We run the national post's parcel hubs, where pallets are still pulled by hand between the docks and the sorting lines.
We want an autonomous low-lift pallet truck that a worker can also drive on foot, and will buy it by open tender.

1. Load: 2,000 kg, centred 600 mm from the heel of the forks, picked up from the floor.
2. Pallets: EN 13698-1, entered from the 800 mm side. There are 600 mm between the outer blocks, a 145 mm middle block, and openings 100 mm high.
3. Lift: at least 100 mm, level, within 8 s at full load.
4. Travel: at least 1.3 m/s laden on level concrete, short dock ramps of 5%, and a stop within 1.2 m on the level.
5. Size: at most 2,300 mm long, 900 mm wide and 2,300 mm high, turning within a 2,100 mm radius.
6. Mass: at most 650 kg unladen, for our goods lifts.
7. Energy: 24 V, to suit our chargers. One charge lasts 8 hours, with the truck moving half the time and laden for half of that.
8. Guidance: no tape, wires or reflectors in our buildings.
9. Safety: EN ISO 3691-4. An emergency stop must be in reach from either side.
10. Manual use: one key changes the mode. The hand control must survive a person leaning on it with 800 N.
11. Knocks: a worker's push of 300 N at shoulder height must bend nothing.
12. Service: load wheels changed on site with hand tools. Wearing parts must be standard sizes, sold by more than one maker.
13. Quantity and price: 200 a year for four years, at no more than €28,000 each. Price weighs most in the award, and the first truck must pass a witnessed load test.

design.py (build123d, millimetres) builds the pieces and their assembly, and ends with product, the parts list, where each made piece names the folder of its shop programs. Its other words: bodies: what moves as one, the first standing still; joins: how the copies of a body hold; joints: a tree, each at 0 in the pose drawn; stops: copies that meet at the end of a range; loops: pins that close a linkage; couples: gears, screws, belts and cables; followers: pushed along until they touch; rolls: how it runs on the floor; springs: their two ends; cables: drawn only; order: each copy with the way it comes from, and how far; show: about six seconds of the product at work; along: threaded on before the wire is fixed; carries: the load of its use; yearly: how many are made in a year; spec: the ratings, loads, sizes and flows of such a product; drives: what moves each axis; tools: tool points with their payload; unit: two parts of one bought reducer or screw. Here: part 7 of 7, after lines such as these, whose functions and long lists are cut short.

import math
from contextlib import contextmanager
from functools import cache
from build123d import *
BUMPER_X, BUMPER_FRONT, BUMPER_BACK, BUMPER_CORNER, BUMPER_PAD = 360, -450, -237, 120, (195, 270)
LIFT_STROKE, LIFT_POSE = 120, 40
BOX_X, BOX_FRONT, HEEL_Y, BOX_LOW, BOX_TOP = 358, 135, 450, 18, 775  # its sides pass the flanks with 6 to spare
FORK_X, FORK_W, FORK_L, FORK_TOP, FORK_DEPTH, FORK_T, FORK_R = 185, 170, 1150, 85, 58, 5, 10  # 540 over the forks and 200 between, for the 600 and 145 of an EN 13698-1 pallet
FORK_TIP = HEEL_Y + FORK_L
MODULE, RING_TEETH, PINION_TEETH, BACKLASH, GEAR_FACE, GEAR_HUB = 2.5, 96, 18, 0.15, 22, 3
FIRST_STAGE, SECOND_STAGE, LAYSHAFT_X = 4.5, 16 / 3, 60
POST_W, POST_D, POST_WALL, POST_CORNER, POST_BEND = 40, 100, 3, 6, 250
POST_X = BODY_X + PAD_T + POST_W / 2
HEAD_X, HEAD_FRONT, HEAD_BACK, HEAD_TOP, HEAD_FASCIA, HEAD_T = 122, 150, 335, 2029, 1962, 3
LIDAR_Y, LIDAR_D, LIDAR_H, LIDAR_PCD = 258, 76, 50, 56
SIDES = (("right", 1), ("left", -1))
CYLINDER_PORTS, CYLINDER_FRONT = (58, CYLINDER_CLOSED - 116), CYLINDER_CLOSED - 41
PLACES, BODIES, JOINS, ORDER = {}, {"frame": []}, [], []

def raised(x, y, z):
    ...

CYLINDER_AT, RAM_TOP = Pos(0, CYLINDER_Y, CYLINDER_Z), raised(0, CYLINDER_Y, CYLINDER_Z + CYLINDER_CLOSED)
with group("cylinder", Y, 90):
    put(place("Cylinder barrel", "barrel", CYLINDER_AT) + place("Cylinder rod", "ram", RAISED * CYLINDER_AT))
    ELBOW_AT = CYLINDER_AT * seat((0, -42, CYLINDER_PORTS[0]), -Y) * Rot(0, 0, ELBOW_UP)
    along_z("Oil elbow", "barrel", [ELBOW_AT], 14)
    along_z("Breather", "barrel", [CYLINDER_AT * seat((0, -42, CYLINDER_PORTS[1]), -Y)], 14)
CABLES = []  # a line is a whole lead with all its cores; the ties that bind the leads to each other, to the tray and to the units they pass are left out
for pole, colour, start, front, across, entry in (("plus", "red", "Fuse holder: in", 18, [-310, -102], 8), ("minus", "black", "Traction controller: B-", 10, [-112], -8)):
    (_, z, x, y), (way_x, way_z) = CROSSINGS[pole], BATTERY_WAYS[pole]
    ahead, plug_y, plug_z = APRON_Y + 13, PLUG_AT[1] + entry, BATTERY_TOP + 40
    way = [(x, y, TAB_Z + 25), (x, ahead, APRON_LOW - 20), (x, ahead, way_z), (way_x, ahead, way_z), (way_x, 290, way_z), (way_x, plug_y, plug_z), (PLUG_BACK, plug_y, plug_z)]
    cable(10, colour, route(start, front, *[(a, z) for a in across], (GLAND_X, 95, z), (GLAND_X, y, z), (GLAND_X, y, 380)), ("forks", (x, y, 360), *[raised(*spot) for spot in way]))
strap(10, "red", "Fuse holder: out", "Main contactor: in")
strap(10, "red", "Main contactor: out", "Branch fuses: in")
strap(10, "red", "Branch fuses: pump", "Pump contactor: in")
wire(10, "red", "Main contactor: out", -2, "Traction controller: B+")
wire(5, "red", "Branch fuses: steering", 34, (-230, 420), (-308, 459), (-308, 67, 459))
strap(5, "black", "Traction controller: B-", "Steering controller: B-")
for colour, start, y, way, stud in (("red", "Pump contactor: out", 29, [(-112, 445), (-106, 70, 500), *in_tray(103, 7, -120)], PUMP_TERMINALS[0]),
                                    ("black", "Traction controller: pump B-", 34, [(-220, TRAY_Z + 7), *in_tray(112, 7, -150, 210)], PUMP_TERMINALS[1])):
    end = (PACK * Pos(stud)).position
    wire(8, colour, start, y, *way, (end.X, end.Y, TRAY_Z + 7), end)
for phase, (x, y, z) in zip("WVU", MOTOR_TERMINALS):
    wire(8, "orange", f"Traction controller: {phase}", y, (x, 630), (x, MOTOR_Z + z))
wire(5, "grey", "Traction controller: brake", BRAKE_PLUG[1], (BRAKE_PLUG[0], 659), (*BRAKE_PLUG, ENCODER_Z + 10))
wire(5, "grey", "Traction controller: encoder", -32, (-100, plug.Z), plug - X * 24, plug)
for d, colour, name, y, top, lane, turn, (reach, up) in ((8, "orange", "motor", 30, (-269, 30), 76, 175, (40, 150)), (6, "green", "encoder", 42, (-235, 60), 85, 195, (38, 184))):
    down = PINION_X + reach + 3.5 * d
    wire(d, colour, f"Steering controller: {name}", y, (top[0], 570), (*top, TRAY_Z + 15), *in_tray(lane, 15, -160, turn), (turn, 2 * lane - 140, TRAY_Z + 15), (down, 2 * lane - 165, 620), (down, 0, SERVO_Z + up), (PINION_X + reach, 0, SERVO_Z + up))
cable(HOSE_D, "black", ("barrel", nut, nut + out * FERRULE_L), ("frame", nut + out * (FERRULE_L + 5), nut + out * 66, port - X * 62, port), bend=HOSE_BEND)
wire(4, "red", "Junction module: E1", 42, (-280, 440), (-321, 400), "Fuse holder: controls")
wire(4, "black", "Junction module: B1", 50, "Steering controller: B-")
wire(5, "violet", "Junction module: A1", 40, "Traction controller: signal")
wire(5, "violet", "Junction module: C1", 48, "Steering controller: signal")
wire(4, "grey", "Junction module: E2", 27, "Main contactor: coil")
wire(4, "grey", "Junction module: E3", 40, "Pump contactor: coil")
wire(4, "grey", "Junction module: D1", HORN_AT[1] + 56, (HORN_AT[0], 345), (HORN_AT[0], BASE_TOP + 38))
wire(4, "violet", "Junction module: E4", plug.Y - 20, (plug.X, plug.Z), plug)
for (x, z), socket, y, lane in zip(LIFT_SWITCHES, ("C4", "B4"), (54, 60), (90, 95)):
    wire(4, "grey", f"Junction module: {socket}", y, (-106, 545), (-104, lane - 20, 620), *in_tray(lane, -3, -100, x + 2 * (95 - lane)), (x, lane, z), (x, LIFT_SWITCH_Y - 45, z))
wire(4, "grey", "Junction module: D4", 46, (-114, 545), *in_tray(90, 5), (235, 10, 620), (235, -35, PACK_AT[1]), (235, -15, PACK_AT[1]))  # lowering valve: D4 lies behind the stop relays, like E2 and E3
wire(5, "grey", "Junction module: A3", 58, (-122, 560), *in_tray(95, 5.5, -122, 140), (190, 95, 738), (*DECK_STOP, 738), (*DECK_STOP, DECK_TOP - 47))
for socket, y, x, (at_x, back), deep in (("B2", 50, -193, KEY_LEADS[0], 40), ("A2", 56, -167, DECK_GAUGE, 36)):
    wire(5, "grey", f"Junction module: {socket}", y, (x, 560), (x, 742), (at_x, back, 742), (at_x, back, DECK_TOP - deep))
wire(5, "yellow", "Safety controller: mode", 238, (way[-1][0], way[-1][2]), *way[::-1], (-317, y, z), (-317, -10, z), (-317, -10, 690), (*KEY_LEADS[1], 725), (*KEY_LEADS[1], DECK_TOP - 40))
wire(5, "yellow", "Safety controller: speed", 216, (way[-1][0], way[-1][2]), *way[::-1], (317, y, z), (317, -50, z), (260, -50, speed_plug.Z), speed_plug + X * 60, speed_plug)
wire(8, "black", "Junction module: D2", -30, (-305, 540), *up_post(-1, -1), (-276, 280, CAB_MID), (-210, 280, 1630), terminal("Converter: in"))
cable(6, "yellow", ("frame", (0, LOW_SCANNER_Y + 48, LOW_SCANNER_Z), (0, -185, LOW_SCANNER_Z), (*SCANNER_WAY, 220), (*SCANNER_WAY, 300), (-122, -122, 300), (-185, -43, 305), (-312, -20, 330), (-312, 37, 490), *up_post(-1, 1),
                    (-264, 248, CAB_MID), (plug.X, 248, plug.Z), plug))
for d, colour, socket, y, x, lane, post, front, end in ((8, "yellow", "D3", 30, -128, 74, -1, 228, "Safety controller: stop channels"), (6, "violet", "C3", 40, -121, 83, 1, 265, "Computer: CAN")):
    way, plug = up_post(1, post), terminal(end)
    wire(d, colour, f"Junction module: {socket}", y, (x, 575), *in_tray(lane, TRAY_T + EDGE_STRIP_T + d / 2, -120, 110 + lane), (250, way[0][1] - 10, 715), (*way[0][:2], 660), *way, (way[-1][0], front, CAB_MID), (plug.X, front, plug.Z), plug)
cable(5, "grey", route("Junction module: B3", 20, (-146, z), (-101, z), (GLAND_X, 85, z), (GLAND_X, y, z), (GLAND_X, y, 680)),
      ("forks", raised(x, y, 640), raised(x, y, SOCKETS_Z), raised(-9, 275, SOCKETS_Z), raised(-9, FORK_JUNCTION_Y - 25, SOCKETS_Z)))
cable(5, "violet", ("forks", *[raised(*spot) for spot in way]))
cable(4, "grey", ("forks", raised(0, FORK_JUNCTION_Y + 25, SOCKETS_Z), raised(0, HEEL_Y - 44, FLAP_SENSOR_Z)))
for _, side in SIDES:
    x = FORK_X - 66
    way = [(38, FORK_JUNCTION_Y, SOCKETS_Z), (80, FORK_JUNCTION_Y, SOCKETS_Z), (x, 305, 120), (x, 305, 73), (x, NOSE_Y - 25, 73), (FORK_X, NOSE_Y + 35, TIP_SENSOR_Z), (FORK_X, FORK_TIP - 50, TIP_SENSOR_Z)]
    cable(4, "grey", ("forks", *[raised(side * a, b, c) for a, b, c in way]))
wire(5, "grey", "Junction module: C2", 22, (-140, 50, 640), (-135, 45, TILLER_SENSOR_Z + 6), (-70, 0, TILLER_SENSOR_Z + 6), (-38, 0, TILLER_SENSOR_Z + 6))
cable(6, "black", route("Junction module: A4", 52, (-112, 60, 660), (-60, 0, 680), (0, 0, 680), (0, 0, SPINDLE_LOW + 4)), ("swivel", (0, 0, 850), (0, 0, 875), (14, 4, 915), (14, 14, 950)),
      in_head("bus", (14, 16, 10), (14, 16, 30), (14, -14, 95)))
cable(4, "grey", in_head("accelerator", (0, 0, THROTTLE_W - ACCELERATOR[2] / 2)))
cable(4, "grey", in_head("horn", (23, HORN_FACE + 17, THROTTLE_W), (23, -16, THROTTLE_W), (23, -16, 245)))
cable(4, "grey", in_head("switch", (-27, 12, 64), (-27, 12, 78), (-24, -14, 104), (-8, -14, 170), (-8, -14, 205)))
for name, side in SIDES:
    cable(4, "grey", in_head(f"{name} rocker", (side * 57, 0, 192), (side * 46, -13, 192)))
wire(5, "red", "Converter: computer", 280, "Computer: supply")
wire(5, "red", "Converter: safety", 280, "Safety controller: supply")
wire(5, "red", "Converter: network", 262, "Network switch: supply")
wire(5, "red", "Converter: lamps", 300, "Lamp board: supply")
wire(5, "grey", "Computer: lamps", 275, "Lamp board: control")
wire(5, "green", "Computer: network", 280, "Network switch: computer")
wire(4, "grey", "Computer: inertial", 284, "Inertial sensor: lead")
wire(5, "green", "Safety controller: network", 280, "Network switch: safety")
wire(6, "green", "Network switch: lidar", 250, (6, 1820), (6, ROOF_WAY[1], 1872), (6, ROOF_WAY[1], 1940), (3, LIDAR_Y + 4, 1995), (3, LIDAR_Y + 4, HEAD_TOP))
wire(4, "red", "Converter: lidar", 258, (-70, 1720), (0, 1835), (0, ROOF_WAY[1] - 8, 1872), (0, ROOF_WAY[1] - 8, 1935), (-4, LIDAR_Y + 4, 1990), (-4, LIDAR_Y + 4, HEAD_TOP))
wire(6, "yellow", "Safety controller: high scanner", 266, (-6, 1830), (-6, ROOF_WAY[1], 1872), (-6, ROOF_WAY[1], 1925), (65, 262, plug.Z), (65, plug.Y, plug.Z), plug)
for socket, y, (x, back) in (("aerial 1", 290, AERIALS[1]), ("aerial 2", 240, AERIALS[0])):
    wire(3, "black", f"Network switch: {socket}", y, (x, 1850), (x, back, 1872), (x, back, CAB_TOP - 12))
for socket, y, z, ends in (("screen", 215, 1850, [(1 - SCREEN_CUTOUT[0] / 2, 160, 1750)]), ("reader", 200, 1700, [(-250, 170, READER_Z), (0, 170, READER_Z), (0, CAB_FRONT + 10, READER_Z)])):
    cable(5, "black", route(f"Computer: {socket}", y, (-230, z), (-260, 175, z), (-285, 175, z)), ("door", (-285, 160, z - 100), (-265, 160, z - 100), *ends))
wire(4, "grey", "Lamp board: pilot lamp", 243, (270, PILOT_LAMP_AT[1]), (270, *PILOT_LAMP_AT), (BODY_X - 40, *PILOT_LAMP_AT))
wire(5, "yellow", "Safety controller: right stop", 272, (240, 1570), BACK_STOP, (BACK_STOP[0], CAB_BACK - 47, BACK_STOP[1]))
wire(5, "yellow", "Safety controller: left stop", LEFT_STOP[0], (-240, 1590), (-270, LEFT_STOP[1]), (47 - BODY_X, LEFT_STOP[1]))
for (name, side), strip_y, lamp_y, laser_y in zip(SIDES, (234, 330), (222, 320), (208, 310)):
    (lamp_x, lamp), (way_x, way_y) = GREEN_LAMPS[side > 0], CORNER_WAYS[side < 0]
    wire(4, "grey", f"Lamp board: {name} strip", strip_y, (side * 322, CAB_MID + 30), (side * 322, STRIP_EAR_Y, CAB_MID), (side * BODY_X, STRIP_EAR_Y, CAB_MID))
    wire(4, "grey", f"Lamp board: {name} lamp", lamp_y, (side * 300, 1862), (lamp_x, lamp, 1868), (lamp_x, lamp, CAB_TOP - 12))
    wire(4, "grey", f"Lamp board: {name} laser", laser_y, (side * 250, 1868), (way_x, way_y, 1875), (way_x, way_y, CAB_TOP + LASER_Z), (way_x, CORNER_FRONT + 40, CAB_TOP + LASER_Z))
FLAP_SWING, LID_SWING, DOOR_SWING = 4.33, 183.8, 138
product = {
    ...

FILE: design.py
    "couples": [
        {"follows": "steering pinion", "drive": "steering", "ratio": -RING_TEETH / PINION_TEETH, "between": ["Pinion-1", "Ring gear-1"]},
        {"follows": "steering encoder", "drive": "steering", "ratio": -RING_TEETH / PINION_TEETH, "between": ["Steering encoder pinion-1", "Ring gear-1"]},
        {"follows": "layshaft", "drive": "traction", "ratio": -SECOND_STAGE, "between": ["Layshaft-1", "Wheel shaft-1"], "unit": True},
        {"follows": "traction rotor", "drive": "layshaft", "ratio": -FIRST_STAGE, "between": ["Gearbox pinion-1", "Layshaft-1"], "unit": True},
    ],
    "drives": [
        {"joint": "traction", "by": ["Traction motor-1", "Motor rotor-1"], "rated": 105, "peak": 260, "speed": 750, "brake": True, "with": "steering"},  # 4.8 N m x 24 x 0.92; 1.5 m/s
        {"joint": "steering", "by": ["Steering servo-1", "Servo shaft-1"], "rated": 145, "peak": 300, "speed": 67},  # 29 N m x 96 / 18 x 0.95
        {"joint": "lift", "by": ["Cylinder barrel-1", "Cylinder rod-1"], "rated": 24500, "peak": 27400, "speed": 20, "brake": True},  # 125 and 140 bar on 50 mm; the check valve holds it
    ],
    "rolls": {"along": [0, -1, 0], "driven_by": "traction",
              "wheels": [["traction", "Drive tyre-1"]] + [[f"{name} {wheel}", f"{piece}-{k}"] for k, (name, _) in enumerate(SIDES, 1) for wheel, piece in (("load wheel", "Roller tyre"), ("castor wheel", "Castor wheel"))]},
    "tools": [{"on": "Fork-1", "at": list(raised(0, HEEL_Y + 600, FORK_TOP)), "payload_kg": 2000}],
    "carries": [{"on": ["Fork-1", "Fork-2"], "newtons": 19620}],

    # Supply rails
    #   battery, 24 V, 160 A fuse: plug, 25 mm2 leads, fuse holder, main contactor, and back from the traction controller's B-
    #   drives, 24 V, 250 A peak, behind the main contactor: traction controller (25 mm2); branch fuses, 30 A to the steering controller (4 mm2) and 80 A to pump contactor and pump motor (60 A, 16 mm2)
    #   controls, 24 V, from the fuse holder's 15 A fuse, ahead of the main contactor: junction module, whose sockets are fused; the key switch turns it on
    #   electronics, 24 V, 8 A, isolated: converter, fed up the left post; computer, network switch, lidar, lamp board, safety controller and its two scanners
    # Drivers and inputs
    #   traction controller: motor U, V, W (16 mm2, 160 A peak), brake (1.3 A), encoder; steering controller: servo motor and its encoder
    #   junction module: both contactor coils, lowering valve, horn, steering encoder, lift switches, fork junction (tip and flap sensors, battery pilot lead), tiller sensor,
    #   tiller board (accelerator with belly switch, rockers, horn button, tiller switch), key switch, gauge, deck stop button; safe torque off to both controllers
    #   CAN bus: computer, down the right post, junction module, both controllers, steering encoder, battery, gauge, tiller board
    #   safety controller: low scanner and the key switch's two mode contacts (up the left post), both channels of the traction encoder (up the right post), high scanner, two stop buttons;
    #   its stop lead goes down the right post, and on cores of their own brings up the steering encoder's second channel, the tiller switch and the belly switch's NC contact
    #   network switch: computer, lidar, aerials, safety controller; computer: screen, card reader, inertial sensor, lamp board (green lamps, light strips, laser markers, pilot lamp)
    # Two hard-wired stop channels run from the safety controller's outputs through the deck stop button to the junction module's relays; nothing else lies in them. When they open,
    # the three sockets behind the relays go dead, so both contactors drop and the lowering valve shuts; both controllers lose their torque, and the brake's springs close it.
    # A stop button always opens them; what else does, the key decides:
    #   automatic: a tiller that is pulled down; a trip in the scanner's field, which follows speed and steering (1.2 m at 1.5 m/s, for 0.85 m of laden braking); over 0.3 m/s with the forks leading
    #   manual: the tiller outside 17 to 55 degrees; the long fields are muted, but toward the operator over 0.3 m/s, or a trip within 100 of the bumper, which so stops short of his shins
    #   The belly button opens nothing: the traction controller drives off toward the forks, and the safety controller only stops a truck that goes on toward the operator.
    "cables": CABLES,
    "order": ORDER,
    "show": [
        {"move": {"lift": -LIFT_POSE, "lock": 90}, "seconds": 0.6},
        {"move": {"traction": -400}, "seconds": 1.2},
        {"move": {"pallet flap": FLAP_SWING}, "seconds": 0.2},
        {"move": {"lift": LIFT_STROKE - LIFT_POSE}, "seconds": 1.4},
        {"move": {"traction": 0}, "seconds": 1.2},
        {"move": {"steering": 60, "tiller swivel": 45, "tiller pitch": 45}, "seconds": 0.9},
        {"move": {"steering": -45, "tiller swivel": -35}, "seconds": 0.9},
        {"move": {"steering": 0, "tiller swivel": 0, "tiller pitch": 0, "lift": 0, "pallet flap": 0}, "seconds": 1},
    ],
    "spec": {
        "grams": 490000,
        "size": [2 * POST_X + POST_W, FORK_TIP - BUMPER_FRONT, HEAD_TOP + LIDAR_H],
        "volts": 24,
        "run_hours": 8,
        "flows": [{"of": "oil", "bar": 140, "in": list((ELBOW_AT * Pos(28, 0, 18)).position), "out": list((CYLINDER_AT * Pos(0, 0, CYLINDER_PORTS[0])).position), "bore": 6}],
    },
}
